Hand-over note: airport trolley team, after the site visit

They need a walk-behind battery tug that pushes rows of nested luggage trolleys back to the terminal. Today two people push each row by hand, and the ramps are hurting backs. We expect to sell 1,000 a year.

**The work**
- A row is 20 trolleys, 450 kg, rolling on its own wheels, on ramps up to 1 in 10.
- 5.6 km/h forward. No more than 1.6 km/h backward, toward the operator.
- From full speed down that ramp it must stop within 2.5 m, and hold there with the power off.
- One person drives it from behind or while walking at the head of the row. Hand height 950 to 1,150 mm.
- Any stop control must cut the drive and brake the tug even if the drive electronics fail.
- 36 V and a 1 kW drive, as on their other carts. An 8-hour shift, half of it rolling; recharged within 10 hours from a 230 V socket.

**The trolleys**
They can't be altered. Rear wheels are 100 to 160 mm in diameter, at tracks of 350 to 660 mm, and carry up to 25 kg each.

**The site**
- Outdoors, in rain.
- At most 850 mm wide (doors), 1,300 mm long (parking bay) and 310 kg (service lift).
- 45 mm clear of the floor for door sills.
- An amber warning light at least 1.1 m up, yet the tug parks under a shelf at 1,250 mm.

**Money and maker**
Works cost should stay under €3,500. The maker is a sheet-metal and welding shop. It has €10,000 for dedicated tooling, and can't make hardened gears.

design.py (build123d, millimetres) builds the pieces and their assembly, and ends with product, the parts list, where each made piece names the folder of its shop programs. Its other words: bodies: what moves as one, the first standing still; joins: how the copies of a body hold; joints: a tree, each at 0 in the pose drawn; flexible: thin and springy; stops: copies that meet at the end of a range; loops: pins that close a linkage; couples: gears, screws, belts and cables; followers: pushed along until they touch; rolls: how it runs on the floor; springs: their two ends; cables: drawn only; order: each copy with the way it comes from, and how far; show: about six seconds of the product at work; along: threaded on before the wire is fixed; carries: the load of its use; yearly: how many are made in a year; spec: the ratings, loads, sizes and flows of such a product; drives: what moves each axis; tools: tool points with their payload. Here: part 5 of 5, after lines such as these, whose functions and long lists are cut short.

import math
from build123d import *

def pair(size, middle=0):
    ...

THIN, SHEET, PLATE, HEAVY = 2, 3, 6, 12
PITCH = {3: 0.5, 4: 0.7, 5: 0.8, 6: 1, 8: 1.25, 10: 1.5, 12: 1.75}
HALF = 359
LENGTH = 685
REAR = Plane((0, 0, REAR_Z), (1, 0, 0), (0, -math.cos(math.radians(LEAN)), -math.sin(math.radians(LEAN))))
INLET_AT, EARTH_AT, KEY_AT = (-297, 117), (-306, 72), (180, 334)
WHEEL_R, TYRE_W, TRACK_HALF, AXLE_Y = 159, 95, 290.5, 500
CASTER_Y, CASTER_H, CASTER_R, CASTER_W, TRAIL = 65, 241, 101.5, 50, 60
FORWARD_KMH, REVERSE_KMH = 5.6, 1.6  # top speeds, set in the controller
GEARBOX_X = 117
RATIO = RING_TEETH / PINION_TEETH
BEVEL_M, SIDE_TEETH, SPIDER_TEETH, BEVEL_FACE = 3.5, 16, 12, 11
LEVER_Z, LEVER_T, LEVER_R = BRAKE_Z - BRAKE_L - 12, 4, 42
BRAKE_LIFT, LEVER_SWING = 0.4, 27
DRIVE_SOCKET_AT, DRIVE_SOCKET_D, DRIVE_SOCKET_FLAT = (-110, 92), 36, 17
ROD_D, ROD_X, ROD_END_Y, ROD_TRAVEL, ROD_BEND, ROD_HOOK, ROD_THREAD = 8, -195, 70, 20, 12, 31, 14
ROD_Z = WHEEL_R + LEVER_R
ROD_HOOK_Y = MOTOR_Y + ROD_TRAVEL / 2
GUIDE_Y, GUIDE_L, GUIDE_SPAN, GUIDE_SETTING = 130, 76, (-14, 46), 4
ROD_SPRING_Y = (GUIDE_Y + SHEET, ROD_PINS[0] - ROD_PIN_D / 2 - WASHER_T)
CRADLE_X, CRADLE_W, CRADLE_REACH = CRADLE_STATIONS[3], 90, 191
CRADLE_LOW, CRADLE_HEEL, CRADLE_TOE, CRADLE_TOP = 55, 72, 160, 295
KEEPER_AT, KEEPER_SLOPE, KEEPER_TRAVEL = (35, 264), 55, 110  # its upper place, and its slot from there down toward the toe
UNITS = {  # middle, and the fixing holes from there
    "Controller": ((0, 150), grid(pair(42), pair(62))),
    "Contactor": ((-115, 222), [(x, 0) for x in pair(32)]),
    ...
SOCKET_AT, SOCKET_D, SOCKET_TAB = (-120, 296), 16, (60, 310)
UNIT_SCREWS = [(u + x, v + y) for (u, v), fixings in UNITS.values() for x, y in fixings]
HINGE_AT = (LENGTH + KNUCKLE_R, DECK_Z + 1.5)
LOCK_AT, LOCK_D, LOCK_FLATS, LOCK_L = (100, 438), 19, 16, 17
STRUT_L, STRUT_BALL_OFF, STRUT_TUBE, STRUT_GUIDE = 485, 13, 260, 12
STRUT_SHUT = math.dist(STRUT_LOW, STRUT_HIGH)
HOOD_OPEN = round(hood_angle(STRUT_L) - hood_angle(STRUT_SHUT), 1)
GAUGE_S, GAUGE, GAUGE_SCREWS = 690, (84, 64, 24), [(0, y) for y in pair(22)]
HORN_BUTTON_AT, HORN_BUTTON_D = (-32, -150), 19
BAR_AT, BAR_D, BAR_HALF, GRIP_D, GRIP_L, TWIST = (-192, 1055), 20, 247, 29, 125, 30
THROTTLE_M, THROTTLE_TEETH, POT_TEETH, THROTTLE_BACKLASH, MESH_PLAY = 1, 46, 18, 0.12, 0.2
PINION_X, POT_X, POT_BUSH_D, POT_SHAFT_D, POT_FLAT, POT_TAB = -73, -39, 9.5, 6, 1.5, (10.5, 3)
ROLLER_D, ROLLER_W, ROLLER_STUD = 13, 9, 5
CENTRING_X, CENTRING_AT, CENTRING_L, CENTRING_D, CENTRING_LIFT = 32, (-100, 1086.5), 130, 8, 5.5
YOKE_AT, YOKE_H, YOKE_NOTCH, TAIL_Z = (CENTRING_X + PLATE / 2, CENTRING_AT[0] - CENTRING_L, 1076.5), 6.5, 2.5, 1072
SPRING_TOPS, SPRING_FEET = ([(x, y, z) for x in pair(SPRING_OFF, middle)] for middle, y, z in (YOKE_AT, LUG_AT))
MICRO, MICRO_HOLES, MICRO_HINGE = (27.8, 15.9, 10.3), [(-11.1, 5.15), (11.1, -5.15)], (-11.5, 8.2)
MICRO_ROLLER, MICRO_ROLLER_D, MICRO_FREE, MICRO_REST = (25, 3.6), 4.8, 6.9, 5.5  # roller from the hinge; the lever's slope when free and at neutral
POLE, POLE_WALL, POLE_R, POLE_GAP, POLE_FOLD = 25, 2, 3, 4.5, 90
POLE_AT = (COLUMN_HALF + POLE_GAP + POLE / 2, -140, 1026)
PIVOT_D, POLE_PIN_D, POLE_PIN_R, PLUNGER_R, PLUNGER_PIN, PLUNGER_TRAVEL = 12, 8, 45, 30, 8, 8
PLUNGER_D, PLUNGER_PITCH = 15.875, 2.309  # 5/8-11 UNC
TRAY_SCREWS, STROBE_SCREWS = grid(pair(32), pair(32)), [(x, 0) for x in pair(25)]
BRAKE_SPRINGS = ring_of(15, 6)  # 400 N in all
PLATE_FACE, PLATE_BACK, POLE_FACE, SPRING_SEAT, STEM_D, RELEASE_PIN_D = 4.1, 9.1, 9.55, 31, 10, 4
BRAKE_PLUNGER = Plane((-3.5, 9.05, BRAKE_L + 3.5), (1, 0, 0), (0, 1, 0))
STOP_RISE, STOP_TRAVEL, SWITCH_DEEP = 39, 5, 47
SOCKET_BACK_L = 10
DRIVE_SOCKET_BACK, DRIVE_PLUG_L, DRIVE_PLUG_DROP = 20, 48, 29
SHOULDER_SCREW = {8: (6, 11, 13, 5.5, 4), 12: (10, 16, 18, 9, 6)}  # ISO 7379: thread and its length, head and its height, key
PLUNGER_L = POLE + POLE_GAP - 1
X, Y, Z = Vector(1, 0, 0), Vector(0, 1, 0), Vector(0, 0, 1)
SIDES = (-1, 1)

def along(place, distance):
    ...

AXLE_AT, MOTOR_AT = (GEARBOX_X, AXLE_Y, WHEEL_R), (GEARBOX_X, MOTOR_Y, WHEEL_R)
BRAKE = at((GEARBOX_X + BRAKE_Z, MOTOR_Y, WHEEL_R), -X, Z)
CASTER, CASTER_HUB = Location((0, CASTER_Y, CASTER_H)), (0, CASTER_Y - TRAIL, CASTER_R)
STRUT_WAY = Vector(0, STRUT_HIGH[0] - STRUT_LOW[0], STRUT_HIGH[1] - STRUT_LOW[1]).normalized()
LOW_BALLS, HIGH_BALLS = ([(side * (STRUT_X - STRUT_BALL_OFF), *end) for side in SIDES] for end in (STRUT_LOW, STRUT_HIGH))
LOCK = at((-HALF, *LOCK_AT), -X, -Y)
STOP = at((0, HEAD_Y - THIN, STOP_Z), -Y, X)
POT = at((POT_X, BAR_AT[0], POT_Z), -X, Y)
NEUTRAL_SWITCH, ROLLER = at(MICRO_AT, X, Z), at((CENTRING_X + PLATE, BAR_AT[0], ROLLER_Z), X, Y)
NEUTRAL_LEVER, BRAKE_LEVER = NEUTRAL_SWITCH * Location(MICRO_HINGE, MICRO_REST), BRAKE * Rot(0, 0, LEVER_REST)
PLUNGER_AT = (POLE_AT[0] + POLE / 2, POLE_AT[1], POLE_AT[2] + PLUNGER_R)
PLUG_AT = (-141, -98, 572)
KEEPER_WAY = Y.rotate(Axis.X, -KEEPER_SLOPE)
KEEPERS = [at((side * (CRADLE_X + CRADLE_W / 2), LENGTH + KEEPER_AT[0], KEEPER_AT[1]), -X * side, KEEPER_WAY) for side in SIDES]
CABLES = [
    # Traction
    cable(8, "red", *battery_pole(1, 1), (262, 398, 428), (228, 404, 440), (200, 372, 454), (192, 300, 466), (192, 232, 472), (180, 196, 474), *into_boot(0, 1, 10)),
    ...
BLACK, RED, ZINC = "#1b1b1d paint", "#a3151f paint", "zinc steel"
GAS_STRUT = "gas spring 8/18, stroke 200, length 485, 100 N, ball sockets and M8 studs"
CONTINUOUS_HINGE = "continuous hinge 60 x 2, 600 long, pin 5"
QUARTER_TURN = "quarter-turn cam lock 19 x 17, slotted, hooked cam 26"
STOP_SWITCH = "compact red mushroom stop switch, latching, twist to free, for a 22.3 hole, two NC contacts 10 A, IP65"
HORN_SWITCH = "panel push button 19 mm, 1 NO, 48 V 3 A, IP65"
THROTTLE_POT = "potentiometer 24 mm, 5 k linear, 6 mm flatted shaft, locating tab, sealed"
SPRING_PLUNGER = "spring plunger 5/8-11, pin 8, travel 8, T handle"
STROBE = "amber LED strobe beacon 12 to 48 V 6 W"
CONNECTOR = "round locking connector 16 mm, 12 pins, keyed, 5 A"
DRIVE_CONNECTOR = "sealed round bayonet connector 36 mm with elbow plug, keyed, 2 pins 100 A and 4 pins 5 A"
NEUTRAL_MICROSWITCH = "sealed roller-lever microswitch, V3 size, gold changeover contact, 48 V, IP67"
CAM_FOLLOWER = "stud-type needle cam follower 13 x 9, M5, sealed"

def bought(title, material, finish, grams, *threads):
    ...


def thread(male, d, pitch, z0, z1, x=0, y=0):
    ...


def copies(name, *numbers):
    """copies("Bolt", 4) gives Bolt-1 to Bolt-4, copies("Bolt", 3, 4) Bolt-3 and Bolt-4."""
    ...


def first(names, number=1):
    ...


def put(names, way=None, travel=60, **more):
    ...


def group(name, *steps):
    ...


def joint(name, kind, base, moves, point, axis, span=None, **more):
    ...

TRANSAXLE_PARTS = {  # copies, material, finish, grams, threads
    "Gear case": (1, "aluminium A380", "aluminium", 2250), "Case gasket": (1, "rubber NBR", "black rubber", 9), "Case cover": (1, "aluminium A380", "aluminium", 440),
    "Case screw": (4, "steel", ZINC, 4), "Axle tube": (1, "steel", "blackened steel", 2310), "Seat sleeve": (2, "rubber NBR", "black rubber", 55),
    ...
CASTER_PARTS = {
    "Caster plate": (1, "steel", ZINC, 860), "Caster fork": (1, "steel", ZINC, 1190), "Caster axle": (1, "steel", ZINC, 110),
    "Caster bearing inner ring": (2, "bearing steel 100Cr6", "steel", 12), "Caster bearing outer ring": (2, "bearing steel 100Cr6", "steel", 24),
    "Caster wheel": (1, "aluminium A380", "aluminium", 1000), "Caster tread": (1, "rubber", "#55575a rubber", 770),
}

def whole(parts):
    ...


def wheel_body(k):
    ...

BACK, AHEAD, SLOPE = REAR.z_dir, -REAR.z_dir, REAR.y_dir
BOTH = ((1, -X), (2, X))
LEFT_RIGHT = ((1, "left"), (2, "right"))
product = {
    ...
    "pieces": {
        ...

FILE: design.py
        "Controller": bought("programmable DC motor controller 36 V 140 A with enable input, throttle fault window, and brake and contactor outputs; "
                             f"top speed set to {FORWARD_KMH} km/h forward and {REVERSE_KMH} km/h in reverse", "aluminium", "#8d9096 paint", 700),
        "Contactor": bought("main contactor 100 A, 36 V coil with suppressor", "PBT", "#d8d8d0 plastic", 350),
        "Main fuse holder": bought("bolt-in fuse 80 A 48 V in its holder", "PBT", "black plastic", 110),
        "Horn": bought("disc horn 36 V 1 A", "steel", "black paint", 160),
        "Receiver": bought("radio receiver 2.4 GHz, 36 V, four relay outputs 5 A: slow, fast, horn, and a stop that also opens when the link is lost", "ABS", "#3a3c40 plastic", 90),
        "Fuse block": bought("blade fuse block with 58 V fuses of 7.5 A, 3 A and 2 A", "PBT", "black plastic", 60),
        "Interlock relay": bought("sealed charger interlock relay, 230 V coil on a shrouded plug, 10 A contact", "PBT", "#2a4a9a plastic", 45),
        "Harness socket": bought(CONNECTOR, "zinc", "nickel", 10, thread(True, SOCKET_D, 1, 0, -SOCKET_BACK_L)),
        "Harness socket nut": bought(CONNECTOR, "brass", "nickel", 3, thread(False, SOCKET_D, 1, 0, 3)),
        "Harness plug": bought(CONNECTOR, "zinc", "nickel", 16),
        "Drive socket": bought(DRIVE_CONNECTOR, "aluminium", "black paint", 90, thread(True, DRIVE_SOCKET_D, 1.5, 0, DRIVE_SOCKET_BACK)),
        "Drive socket nut": bought(DRIVE_CONNECTOR, "aluminium", "black paint", 6, thread(False, DRIVE_SOCKET_D, 1.5, 0, 5)),
        "Drive plug": bought(DRIVE_CONNECTOR, "aluminium", "black paint", 120),
        **{name: bought("two-pole battery connector 120 A, keyed for 36 V, a pair of like halves", "PC", "#8d9096 plastic", 75) for name in ("Battery socket", "Battery plug")},
        **{f"{pole} boot": bought(f"{colour} battery terminal boot for an M8 post", "rubber EPDM", f"{colour} rubber", 8) for pole, colour in (("Minus", "black"), ("Plus", "red"))},
        "Cover seal": bought("self-adhesive sponge strip 6 x 4", "EPDM foam", "black rubber", 1),
        "Lid seal": bought("self-adhesive sponge strip 8 x 4, butted at the corners", "EPDM foam", "black rubber", 3),
        **{f"{side} column sealant": bought("bead of neutral-cure silicone sealant", "silicone", "black rubber", 3) for side in ("Left", "Right")},
        "Battery": bought("sealed deep-cycle lead-acid battery 12 V 90 Ah, group 27, with carrying handles", "PP, lead", "#c4c6cc plastic", 27000),
        "Battery strap": bought("webbing strap 38 mm with cam buckle", "fabric", "#e04a1c fabric", 120),
        "Hinge fixed leaf": bought(CONTINUOUS_HINGE, "steel", BLACK, 440),
        "Hinge moving leaf": bought(CONTINUOUS_HINGE, "steel", BLACK, 350),
        "Hood handle": bought("snap-in recessed handle 80 x 22", "PA6", "black plastic", 12),
        "Lock barrel": bought(QUARTER_TURN, "zinc", "chrome", 18, thread(True, LOCK_D, 1, 0, -LOCK_L + 0.1)),
        "Lock plug": bought(QUARTER_TURN, "zinc", "chrome", 10),
        "Lock cam": bought(QUARTER_TURN, "steel", ZINC, 8),
        "Lock nut": bought(QUARTER_TURN, "steel", ZINC, 3, thread(False, LOCK_D, 1, 0, 3)),
        "Hood bumper": bought("self-adhesive rubber bumper 20 x 20 x 3", "rubber", "black rubber", 1),
        "Gas strut rod": bought(GAS_STRUT, "steel", "chrome", 105),
        "Gas strut tube": bought(GAS_STRUT, "steel", "black paint", 170),
        "Ball stud": bought(GAS_STRUT, "steel", ZINC, 15, thread(True, 8, PITCH[8], STRUT_BALL_OFF, STRUT_BALL_OFF + 17)),
        "Remote": bought("radio remote 2.4 GHz with stop button and its own cells", "ABS", "#2c2e32 plastic", 150),
        "Battery gauge": bought("battery gauge 36 V with fault display and 2.4 GHz antenna", "ABS", "black plastic", 110, *[thread(False, 4, PITCH[4], 0, 10, x, y) for x, y in GAUGE_SCREWS]),
        "Emergency stop body": bought(STOP_SWITCH, "PA6", "black plastic", 42, thread(True, 22, 1.5, 0, -14)),
        "Emergency stop button": bought(STOP_SWITCH, "PA6", "red plastic", 14),
        "Emergency stop nut": bought(STOP_SWITCH, "PA6", "grey plastic", 4, thread(False, 22, 1.5, 0, 6)),
        "Horn button": bought(HORN_SWITCH, "PA6", "black plastic", 16, thread(True, HORN_BUTTON_D, 1, 0, -14)),
        "Horn button nut": bought(HORN_SWITCH, "brass", "nickel", 3, thread(False, HORN_BUTTON_D, 1, 0, 4)),
        "Driving sign": bought("self-adhesive aluminium sign 80 x 130 x 1, printed: Switch the remote on. Drive from here only where you see the way clear over the row. "
                               "Everywhere else, drive by remote from the head of the row.", "aluminium", "#f2c21a paint", 28),
        "Grip": bought("rubber handle grip for 20 mm bar, 128 long", "rubber", "#2b2b2b rubber", 55),
        "Throttle bush": bought("flanged plastic bush 20 x 23 x 11.5", "acetal", "black plastic", 2),
        "Lever bush": bought("flanged plastic bush 8 x 10 x 9.5", "acetal", "black plastic", 0.5),
        "Centring roller stud": bought(CAM_FOLLOWER, "bearing steel 100Cr6", "steel", 4, thread(True, ROLLER_STUD, PITCH[ROLLER_STUD], -5.5, -13)),
        "Centring roller": bought(CAM_FOLLOWER, "bearing steel 100Cr6", "steel", 7),
        "Neutral switch": bought(NEUTRAL_MICROSWITCH, "PBT", "black plastic", 6),
        "Neutral switch lever": bought(NEUTRAL_MICROSWITCH, "stainless steel 304", "stainless steel", 0.8),
        "Lever screw with thread lock": bought("shoulder screw ISO 7379 8 x 10, M6", "steel", "blackened steel", 11, thread(True, 6, PITCH[6], 0, -SHOULDER_SCREW[8][1])),
        "Potentiometer": bought(THROTTLE_POT, "steel", ZINC, 18, thread(True, POT_BUSH_D, 0.75, 0, 9)),
        "Potentiometer shaft": bought(THROTTLE_POT, "brass", "nickel", 10),
        "Potentiometer nut": bought(THROTTLE_POT, "brass", "nickel", 2, thread(False, POT_BUSH_D, 0.75, 0, 2.5)),
        "Pivot washer": bought("nylon spacer 12.2 x 24 x 4.5", "PA6", "black plastic", 2),
        "Pivot screw with thread lock": bought("shoulder screw ISO 7379 12 x 30, M10", "steel", "blackened steel", 52, thread(True, 10, PITCH[10], 0, -SHOULDER_SCREW[12][1])),
        "Plunger body": bought(SPRING_PLUNGER, "steel", "blackened steel", 42, thread(True, PLUNGER_D, PLUNGER_PITCH, 0, -PLUNGER_L)),
        "Plunger": bought(SPRING_PLUNGER, "steel", "blackened steel", 45),
        "Strobe": bought(STROBE, "PC", "#c8c8c8 plastic", 130, *[thread(False, 4, PITCH[4], 0, 10, x, y) for x, y in STROBE_SCREWS]),
        "Strobe lens": bought(STROBE, "PC", "#f09a1a plastic", 45),
    },
    "bodies": {
        "frame": ["Tub-1"],
        "differential": [*first("Ring gear, Ring gear bush"), *copies("Spider pin", 2)],
        "motor rotor": [*first("Motor rotor, Motor coupling, Drive pinion, Brake disc"), *copies("Pinion bearing inner ring", 2), *copies("Motor bearing inner ring", 2)],
        "lower spider": first("Spider gear, Spider bush", 1),
        "upper spider": first("Spider gear, Spider bush", 2),
        "left wheel": wheel_body(1),
        "right wheel": wheel_body(2),
        "caster fork": [*first("Caster fork, Caster axle"), *copies("Caster bearing inner ring", 2)],
        "caster wheel": [*first("Caster wheel, Caster tread"), *copies("Caster bearing outer ring", 2)],
        "release rod": [*first("Release rod, Release knob, Release split pin"), *copies("Release washer", 2), *copies("Rod stop pin", 2)],
        **{f"{side} keeper": first("Cart keeper, Keeper washer, Keeper knob, Keeper knob stud", k) for k, side in LEFT_RIGHT},
        "brake lever": ["Brake lever-1"],
        "brake plate": first("Brake pressure plate, Brake release pin"),
        "brake switch plunger": ["Brake switch plunger-1"],
        "throttle": [*first("Throttle shaft, Throttle gear, Gear pin, Throttle collar, Throttle pin, Throttle stop pin"), *copies("Grip", 2)],
        "centring lever": first("Centring lever, Spring yoke, Lever bush, Centring roller stud, Roller nut"),
        "centring roller": ["Centring roller-1"],
        "neutral switch lever": ["Neutral switch lever-1"],
        "potentiometer": first("Potentiometer shaft, Potentiometer pinion, Pinion set screw with thread lock"),
        "stop button": ["Emergency stop button-1"],
        "key": ["Key-1"],
        "mains plug": ["Mains plug-1"],
        "light pole": [*first("Pole foot, Pole tube, Pole plate, Pole stop pin, Plunger body, Pole grommet, Strobe, Strobe lens, Cage tray"),
                       *copies("Cage hoop", 4), *copies("Cage ring", 2), *copies("Cage weld nut", 4), *copies("Strobe screw with locking patch", 2), *copies("Cage screw with locking patch", 4)],
        "plunger": ["Plunger-1"],
        "hood": [*first("Hood, Hood front, Hood rim, Hood rib, Hinge moving leaf, Lock barrel, Lock nut"), *copies("Strut lug", 2), *copies("Hood handle", 2),
                 *copies("Hinge weld nut", 5), *copies("Hinge screw with thread lock", 6, 10), *copies("Ball stud", 3, 4), *copies("Strut nut", 3, 4)],
        "lock cam": first("Lock plug, Lock cam"),
        **{f"{side} strut rod": [f"Gas strut rod-{k}"] for k, side in LEFT_RIGHT},
        **{f"{side} strut tube": [f"Gas strut tube-{k}"] for k, side in LEFT_RIGHT},
    },
    "joins": [
        # MIG fillet welds, run all along wherever rain falls; weld nuts, and the cage's wires where they cross, are resistance-welded
        *[[piece, base, "weld"] for base, pieces in {
            "Tub-1": [*first("Front plate, Rear plate, Housing frame, Caster pad, Chain tab, Lock catch, Hose saddle"), *copies("Side plate", 2), *copies("Axle hanger", 2), *copies("Battery rail", 2)],
            "Rear plate-1": [*first("Charger recess, Left shoulder, Right shoulder"), *copies("Side plate", 2), *copies("Column weld nut", 2)],
            "Charger recess-1": copies("Charger weld nut", 4),
            "Front plate-1": copies("Side plate", 2),
            "Housing frame-1": first("Left shoulder, Right shoulder, Gutter"),
            "Column-1": [*first("Head, Remote holder"), *copies("Column weld nut", 3, 4), *copies("Cover weld nut", 6)],
            "Head-1": [*first("Throttle stop, Lever post, Spring lug, Pole pad"), *copies("Lid weld nut", 4)],
            "Guard plate-1": ["Guard ring-1"],
            "Centring lever-1": ["Spring yoke-1"],
            "Pole tube-1": first("Pole foot, Pole plate"),
            "Cage tray-1": [*copies("Cage hoop", 4), *copies("Cage weld nut", 4)],
            **{ring: copies("Cage hoop", 4) for ring in copies("Cage ring", 2)},
            "Hood-1": [*first("Hood front, Hood rim, Hood rib"), *copies("Strut lug", 2)],
            "Hood front-1": copies("Hinge weld nut", 5),
            **{f"Hub boss-{k}": [f"Hub flange-{k}"] for k in (1, 2)},
            **{f"Cradle-{k}": first("Cradle cheek, Cradle kerb", k) for k in (1, 2)},
        }.items() for piece in pieces],
        *[[piece, base, "press"] for base, pieces in {
            "Hub flange-1": copies("Wheel stud", 3), "Hub flange-2": copies("Wheel stud", 4, 6), "Release rod-1": copies("Rod stop pin", 2),
            "Charger recess-1": copies("Panel standoff", 4), "Electronics plate-1": copies("Board standoff", 4), "Head-1": copies("Throttle bush", 2),
            "Throttle shaft-1": [*first("Gear pin, Throttle pin"), *copies("Grip", 2)], "Throttle collar-1": ["Throttle stop pin-1"], "Pole foot-1": ["Pole stop pin-1"],
            "Centring lever-1": ["Lever bush-1"], "Sender bracket-1": copies("Switch clinch nut", 2), **{f"Battery-{k}": first("Minus boot, Plus boot", k) for k in (1, 2, 3)},
        }.items() for piece in pieces],
        *[[handle, "Hood-1", "snap"] for handle in copies("Hood handle", 2)],
        *[[bumper, "Tub-1", "glue"] for bumper in copies("Hood bumper", 2)],
        ["Cover seal-1", "Housing frame-1", "glue"],
        ["Lid seal-1", "Head lid-1", "glue"],
        ["Driving sign-1", "Head lid-1", "glue"],
        *[[f"{side} column sealant-1", base, "glue"] for side in ("Left", "Right") for base in ("Column-1", f"{side} shoulder-1")],
        ["Row strap-1", "Eye bolt with thread lock-1", "tie"],
        *[["Battery strap-1", piece, "tie"] for piece in ("Tub-1", "Battery-1", "Battery-3")],
        ["Battery-2", "Tub-1", "rests"],  # between the rails; the strap bears on its top as well
        ["Remote-1", "Remote holder-1", "rests"],  # it is taken out for use
    ],
    "joints": [
        joint("drive axle", "hinge", "frame", "differential", AXLE_AT, -X),
        joint("motor", "hinge", "frame", "motor rotor", MOTOR_AT, -X),
        joint("left wheel", "hinge", "differential", "left wheel", AXLE_AT, -X),  # the differential's action in a turn, not the wheel's rolling
        joint("lower spider", "hinge", "differential", "lower spider", AXLE_AT, -Z),
        joint("upper spider", "hinge", "differential", "upper spider", AXLE_AT, Z),
        joint("right wheel", "hinge", "differential", "right wheel", AXLE_AT, -X),
        joint("caster swivel", "hinge", "frame", "caster fork", (0, CASTER_Y, CASTER_H - 14), Z),
        joint("caster wheel", "hinge", "caster fork", "caster wheel", CASTER_HUB, -X),
        joint("brake release", "slide", "frame", "release rod", (ROD_X, GUIDE_Y, ROD_Z), -Y, [0, ROD_TRAVEL]),  # its spring holds it home; pulled out, the brake lever's notch latches it
        joint("brake lever", "hinge", "frame", "brake lever", BRAKE.position, X, [0, LEVER_SWING]),
        joint("brake plate", "slide", "frame", "brake plate", BRAKE.position, -X, [0, round(POLE_FACE - PLATE_BACK, 2)]),
        joint("brake switch", "slide", "frame", "brake switch plunger", (BRAKE * BRAKE_PLUNGER.location).position, Y, [0, 1.9]),
        *[joint(f"{side} keeper", "slide", "frame", f"{side} keeper", KEEPERS[k - 1].position, KEEPER_WAY, [0, KEEPER_TRAVEL], holds_by=first("Cart keeper, Cradle cheek", k))
          for k, side in LEFT_RIGHT],
        joint("throttle", "hinge", "frame", "throttle", (0, *BAR_AT), -X, [-TWIST, TWIST]),
        joint("centring lever", "hinge", "frame", "centring lever", (YOKE_AT[0], *CENTRING_AT), -X, [0, CENTRING_LIFT]),
        joint("centring roller", "hinge", "centring lever", "centring roller", ROLLER.position, X),
        joint("neutral switch", "hinge", "frame", "neutral switch lever", along(NEUTRAL_LEVER, MICRO[2] / 2).position, -X, [round(MICRO_REST - MICRO_FREE, 1), MICRO_REST]),
        joint("potentiometer", "hinge", "frame", "potentiometer", POT.position, -X),
        joint("stop button", "slide", "frame", "stop button", STOP.position, Y, [0, STOP_TRAVEL]),  # it latches, and a twist frees it; the horn button is drawn at rest
        joint("key", "hinge", "frame", "key", REAR.from_local_coords(KEY_AT), AHEAD, [-45, 45]),  # remote, off, hand
        joint("mains plug", "ball", "frame", "mains plug", PLUG_AT, Z, slack=True),  # it hangs on its cord, which uncoils for charging
        joint("plunger", "slide", "light pole", "plunger", PLUNGER_AT, X, [0, PLUNGER_TRAVEL]),
        joint("light pole", "hinge", "frame", "light pole", POLE_AT, -X, [0, POLE_FOLD], after={"plunger": PLUNGER_TRAVEL}, holds_by=["Plunger-1", "Head-1"]),
        joint("hood lock", "hinge", "hood", "lock cam", LOCK.position, X, [0, 90]),
        joint("hood", "hinge", "frame", "hood", (0, *HINGE_AT), -X, [0, HOOD_OPEN], after={"hood lock": 90}, holds_by=["Gas strut tube-1", "Gas strut rod-1"]),
        *[joint(f"{side} strut swing", "hinge", "frame", f"{side} strut rod", LOW_BALLS[k - 1], -X) for k, side in LEFT_RIGHT],
        *[joint(f"{side} strut", "slide", f"{side} strut rod", f"{side} strut tube", LOW_BALLS[k - 1], STRUT_WAY, [0, round(STRUT_L - STRUT_SHUT, 1)]) for k, side in LEFT_RIGHT],
    ],
    "loops": [
        *[{"between": [f"{side} strut tube", "hood"], "at": HIGH_BALLS[k - 1], "axis": X} for k, side in LEFT_RIGHT],
        {"between": ["brake lever", "release rod"], "type": "slot", "at": [GEARBOX_X + LEVER_Z + LEVER_T / 2, ROD_HOOK_Y, ROD_Z], "axis": X,
         "along": Vector(0, ROD_TRAVEL / 2, LEVER_R).normalized()},
    ],
    "couples": [
        {"follows": "motor", "drive": "drive axle", "ratio": -RATIO, "between": ["Drive pinion-1", "Ring gear-1"]},
        *[{"follows": f"{name} spider", "drive": "left wheel", "ratio": -SIDE_TEETH / SPIDER_TEETH, "between": [f"Spider gear-{k}", "Side gear-1"]} for k, name in ((1, "lower"), (2, "upper"))],
        {"follows": "right wheel", "drive": "upper spider", "ratio": SPIDER_TEETH / SIDE_TEETH, "between": ["Side gear-2", "Spider gear-2"]},
        {"follows": "potentiometer", "drive": "throttle", "ratio": -THROTTLE_TEETH / POT_TEETH, "between": ["Potentiometer pinion-1", "Throttle gear-1"]},
    ],
    "followers": [{"joint": name, "between": first(touching), "toward": -1} for name, touching in (
        ("centring lever", "Centring roller, Throttle collar"), ("neutral switch", "Neutral switch lever, Throttle collar"),
        ("brake plate", "Brake release pin, Brake lever"), ("brake switch", "Brake switch plunger, Brake lever"))],
    "stops": [
        *[{"joint": "throttle", "at": angle, "between": ["Throttle stop pin-1", "Throttle stop-1"]} for angle in pair(TWIST)],
        *[{"joint": "light pole", "at": angle, "between": ["Pole stop pin-1", "Head-1"]} for angle in (0, POLE_FOLD)],
        *[{"joint": "brake release", "at": travel, "between": [f"Rod stop pin-{k}", "Rod guide-1"]} for k, travel in ((1, 0), (2, ROD_TRAVEL))],
        *[{"joint": f"{side} keeper", "at": travel, "between": first("Cart keeper, Cradle cheek", k)} for k, side in LEFT_RIGHT for travel in (0, KEEPER_TRAVEL)],
        {"joint": "hood", "at": 0, "between": ["Hood rim-1", "Hood bumper-1"]},
        {"joint": "hood", "at": HOOD_OPEN, "between": ["Gas strut tube-1", "Gas strut rod-1"]},
    ],
    "springs": [
        *[{"copy": copy, "from": ["frame", foot], "to": ["centring lever", top]} for copy, foot, top in zip(copies("Throttle spring", 2), SPRING_FEET, SPRING_TOPS)],
        {"copy": "Release spring-1", "from": ["frame", (ROD_X, ROD_SPRING_Y[0], ROD_Z)], "to": ["release rod", (ROD_X, ROD_SPRING_Y[1], ROD_Z)]},
        *[{"copy": f"Brake spring-{k}", "from": ["frame", (BRAKE * Location((x, y, SPRING_SEAT))).position], "to": ["brake plate", (BRAKE * Location((x, y, PLATE_BACK))).position]}
          for k, (x, y) in enumerate(BRAKE_SPRINGS, 1)],
    ],
    "rolls": {"along": Y, "wheels": [["drive axle", "Tyre-1"], ["drive axle", "Tyre-2"], ["caster wheel", "Caster tread-1"]], "driven_by": "drive axle"},
    "drives": [{"joint": "drive axle", "by": ["Motor stator-1", "Motor rotor-1"], "rated": 95, "peak": 245, "speed": round(math.degrees(FORWARD_KMH / 3.6 * 1000 / WHEEL_R), -1), "brake": True}],
    # Each cradle carries one rear wheel of the first trolley; the row of 20 (450 kg) rolls on its own wheels and is pushed.
    "tools": [{"on": f"Cradle-{k}", "at": [s * CRADLE_X, LENGTH + CRADLE_REACH / 2, CRADLE_LOW + PLATE], "payload_kg": 25} for k, s in enumerate(SIDES, 1)],
    "carries": [{"on": copies("Cradle", 2), "newtons": 500}],
    "cables": CABLES,
    # Each weldment is coated as soon as it is whole, and the cables are laid as their units go in; neither has a step
    "order": [
        put("Tub"),
        put([*first("Caster pad, Chain tab"), *copies("Axle hanger", 2)], -Z),
        put([*copies("Battery rail", 2), *first("Lock catch, Hose saddle")], Z, 200),
        put("Front plate", Y),
        group("recess", put("Charger recess"), put(copies("Charger weld nut", 4), AHEAD), put(copies("Panel standoff", 4), BACK, 120)),
        group("rear wall", put("Rear plate"), put(copies("Column weld nut", 2), AHEAD), put(["@recess"], AHEAD)),
        put(["@rear wall"], BACK, 150),
        put("Housing frame", Z, 200),
        put("Gutter", Z, 300),
        *[put([f"Side plate-{k}"], way) for k, way in BOTH],
        put("Left shoulder, Right shoulder", Z, 220),
        put([*copies("Hood bumper", 2), "Cover seal-1"], Z, 20),

        put(whole(TRANSAXLE_PARTS), -Z, 220),
        put(copies("Axle clamp", 2), -Z),
        put(copies("Axle clamp bolt with thread lock", 4), -Z),
        group("release", put("Rod guide"), put("Release spring", -Z, 30), put("Release washer", -Z, 30), put("Release rod", Y, 160), put(copies("Rod stop pin", 2), -Z, 30), put("Release knob", -Y, 30)),
        put(["@release"], path=[[-12, 0, 0], [0, 0, -200]]),
        put(["Release washer-2"], path=[[5.7, 0, 0], [0, -40, 0], [0, 0, -200]]), put("Release split pin", -Y, 30),
        put("Drive socket", -Z, 30), put("Drive socket nut", Z, 30), put("Drive plug", -Z, 30),
        group("shroud", put("Drive shroud"), put("Shroud grommet", -Y, 20)),
        put(["@shroud"], -Z, 220),
        put(copies("Underbody bolt with thread lock", 6), -Z, 30),
        put("Anti-static chain", path=[[0, 12, 0], [0, 0, -60]]),
        put("Chain screw with thread lock", Y, 20),
        put(whole(CASTER_PARTS), -Z),
        *[put(copies("Caster bolt with thread lock", 2 * k - 1, 2 * k), path=[[0, 0, -17], list(way * 50), [0, 0, -200]]) for k, way in BOTH],
        put(copies("Axle key", 2), Y, 20),
        *[step for k, way in BOTH for step in (
            group(f"hub {k}", put([f"Hub boss-{k}"]), put([f"Hub flange-{k}"], way), put(copies("Wheel stud", 3 * k - 2, 3 * k), -way)),
            put([f"@hub {k}"], way, 130), put([f"Axle washer-{k}"], way), put([f"Axle nut-{k}"], way))],

        put("Tub grommet", -X, 20),
        put("Recess grommet", X, 20),
        put(copies("Charger grommet", 2), BACK, 100),
        put("Charger", BACK, 100),
        put(copies("Charger screw with thread lock", 4), BACK, 100),
        put("Cord gland, Earth stud, Key switch, Key", BACK), put("Gland screw with locking patch", BACK),
        *[put(name, path=[list(AHEAD * 30), [0, 0, -200]]) for name in ("Cord gland nut", "Earth lock washer", "Earth lug", "Earth nut")],
        put("Key switch nut", path=[list(AHEAD * 45), list(SLOPE * -36), list(AHEAD * 100), [0, 0, 200]]),
        put("Mains plug", -Y),

        group("column",

              put("Column"), put([*copies("Column weld nut", 3, 4), *copies("Cover weld nut", 6)], path=[list(BACK * 10), list(SLOPE * 500)]), put("Remote holder", BACK), put("Head", Z),
              put("Pole pad, Throttle stop, Lever post, Spring lug", Z, 100),
              *[put(copies("Lid weld nut", 2 * k - 1, 2 * k), -way, 10) for k, way in BOTH],
              *[put([f"Throttle bush-{k}"], -way, 12) for k, way in BOTH],
              put("Head grommet", X, 20), put("Harness grommet", Z, 100),
              group("pole", put("Pole tube"), put("Pole foot", -Z), put("Pole plate", Z), put("Pole stop pin", X), put("Pole grommet", -Y, 20),
                    put("Strobe, Strobe lens", Z), put(copies("Strobe screw with locking patch", 2), -Z, 20),
                    group("cage", put("Cage tray"), put(copies("Cage weld nut", 4), Z), put(copies("Cage hoop", 3, 4), Z), put(copies("Cage hoop", 2), Z), *[put([ring], Z, 100) for ring in copies("Cage ring", 2)]),
                    put(["@cage"], Z, 150), put(copies("Cage screw with locking patch", 4), -Z, 20)),
              put("Pivot washer", X), put(["@pole"], X), put("Pivot screw with thread lock", X), put("Plunger body, Plunger", X),
              group("sender", put("Sender bracket"), put(copies("Switch clinch nut", 2), -X, 10), put("Potentiometer, Potentiometer shaft", X, 40), put("Potentiometer nut", -X),
                    put("Potentiometer pinion", -X), put("Pinion set screw with thread lock", Y, 20), put("Neutral switch, Neutral switch lever", X), put(copies("Switch screw with locking patch", 2), X)),
              put(["@sender"], Z, 100), put(copies("Sender screw with locking patch", 2), Z, 100),
              group("guard", put("Guard plate"), put("Guard ring", -Y)), put(["@guard"], -Y),
              put("Emergency stop body, Emergency stop button", -Y, 80), put("Emergency stop nut", path=[[0, 45, 0], [0, 0, 60]]),
              put("Throttle gear", path=[[6, 0, 0], [0, 0, 100]]), group("collar", put("Throttle collar"), put("Throttle stop pin", -Y, 30)), put(["@collar"], path=[[0, -2.4, 0], [-7, 0, 0], [0, 0, 100]]),
              put("Throttle shaft", -X, 400), put("Gear pin, Throttle pin", Z), put(copies("Throttle spring", 2), Z, 100),
              group("lever", put("Centring lever"), put("Spring yoke", Z, 20), put("Lever bush", X), put("Centring roller stud, Centring roller", X), put("Roller nut", -X)),
              put(["@lever"], Z), put("Lever screw with thread lock", path=[[-24, 0, 0], [0, 0, 60]]),
              *[put([f"Grip-{k}"], way, 140) for k, way in BOTH],
              group("cover", put("Column cover"), put("Battery gauge", AHEAD), put(copies("Gauge screw with locking patch", 2), BACK)), put(["@cover"], AHEAD),
              put(copies("Cover screw with thread lock", 6), AHEAD),
              group("lid", put("Head lid"), put("Lid seal", -Z, 30), put("Horn button", Z), put("Horn button nut", -Z), put("Driving sign", Z, 20)), put(["@lid"], Z),
              *[put(copies("Lid screw with thread lock", 2 * k - 1, 2 * k), way, 12) for k, way in BOTH]),
        put(["@column"], SLOPE, 160),
        put(copies("Column washer", 2), BACK), put(copies("Column bolt with thread lock", 2), BACK), put(copies("Column front bolt with thread lock", 2), AHEAD),
        put("Left column sealant, Right column sealant", in_place="poured"),

        group("electronics", put("Electronics plate"), put(copies("Board standoff", 4), BACK), put([f"{name}-1" for name in UNITS], AHEAD),
              put(copies("Unit screw with locking patch", len(UNIT_SCREWS)), AHEAD), put("Speed board", AHEAD), put(copies("Board screw with locking patch", 4), AHEAD),
              put("Harness socket", AHEAD), put("Harness socket nut", BACK)),
        put(["@electronics"], path=[list(AHEAD * 100), [0, 0, 400]]),
        put(copies("Panel screw with locking patch", 4), AHEAD), put("Harness plug", AHEAD),
        *[put([battery], Z, 300) for battery in copies("Battery", 3)],
        put("Battery strap", in_place="threaded"),
        put([*copies("Minus boot", 3), *copies("Plus boot", 3)], Z),
        put("Battery socket", Z), put(copies("Battery socket screw with locking patch", 2), Z), put("Battery plug", Y, 30),
        put("Cable hose", Z, 300),
        put("Access panel", Z, 450), put(copies("Access panel screw with locking patch", 2), Z, 200),

        group("hood", put("Hood"), put("Hood front", Y), put(copies("Hinge weld nut", 5), -Y, 10), put("Hood rim", BACK), put(["Hood rib-1", *copies("Strut lug", 2)], -Z, 200),
              *[put([f"Hood handle-{k}"], way) for k, way in BOTH],
              put("Lock barrel, Lock plug", -X), put("Lock nut", X), put("Lock cam", X),
              put("Hinge fixed leaf, Hinge moving leaf", Y), put(copies("Hinge screw with thread lock", 6, 10), Y),
              *[step for k, way in BOTH for step in (
                  put([f"Gas strut rod-{k}", f"Gas strut tube-{k}", f"Ball stud-{k}", f"Ball stud-{k + 2}"], path=[list(-way * 25), [0, 0, -200]]),
                  put([f"Strut nut-{k + 2}"], way, 18), put([f"Strut foot-{k}"], path=[list(way * 20), [0, 0, -100]]), put([f"Strut nut-{k}"], way, 18))]),
        put(["@hood"], path=[[0, 15, 0], [0, 0, 300]]),
        put(copies("Hinge screw with thread lock", 5), Y), put(copies("Strut foot bolt with thread lock", 4), path=[[0, 0, -20], [0, 40, 0], [0, 0, -300]]),
        *[step for k, way in BOTH for step in (put(first("Rim, Tyre", k), way, 130), put(copies("Wheel nut", 3 * k - 2, 3 * k), way))],
        *[step for k, way in BOTH for step in (group(f"cradle {k}", put([f"Cradle-{k}"]), put([f"Cradle cheek-{k}"], way), put([f"Cradle kerb-{k}"], -way)), put([f"@cradle {k}"], Y))],
        put(copies("Cradle washer", 4), Y), put(copies("Cradle bolt with thread lock", 4), Y),
        *[step for k, way in BOTH for step in (put([f"Cart keeper-{k}"], -way, 20), put([f"Keeper washer-{k}"], way), put(first("Keeper knob, Keeper knob stud", k), way))],
        put("Eye washer", Y), put("Eye bolt with thread lock", Y),
        put("Row strap", in_place="tied"),
        put("Remote", SLOPE, 130),
    ],
    "show": [
        {"move": {"key": 45, "left keeper": 85, "right keeper": 85}, "seconds": 0.5},
        {"light": True, "seconds": 0.2},
        {"move": {"throttle": TWIST}, "seconds": 0.3},
        {"move": {"drive axle": 400}, "seconds": 1.5, "steady": True},
        {"move": {"throttle": -TWIST}, "seconds": 0.4},
        {"move": {"drive axle": 340}, "seconds": 0.8, "steady": True},
        {"move": {"throttle": 0, "caster swivel": 80, "left wheel": 40}, "seconds": 0.7},
        {"move": {"plunger": PLUNGER_TRAVEL, "hood lock": 90}, "seconds": 0.3},
        {"move": {"light pole": POLE_FOLD, "hood": HOOD_OPEN}, "seconds": 1.5},
    ],
    # With its row of 450 kg it is rated for ramps up to 1 in 10, and for 1.6 km/h in reverse.
    # The loads are those at which the tyres slip: the axle's torque, and the push that the two cradles share.
    "spec": {
        "grams": 276000, "size": [2 * HALF, None, None], "volts": 36, "watts": 1000, "use": "vehicle, outdoor",
        "loads": [{"joint": "drive axle", "newton_metres": 190}, *[{"on": cradle, "newtons": 600, "way": -Y} for cradle in copies("Cradle", 2)]],
    },
}
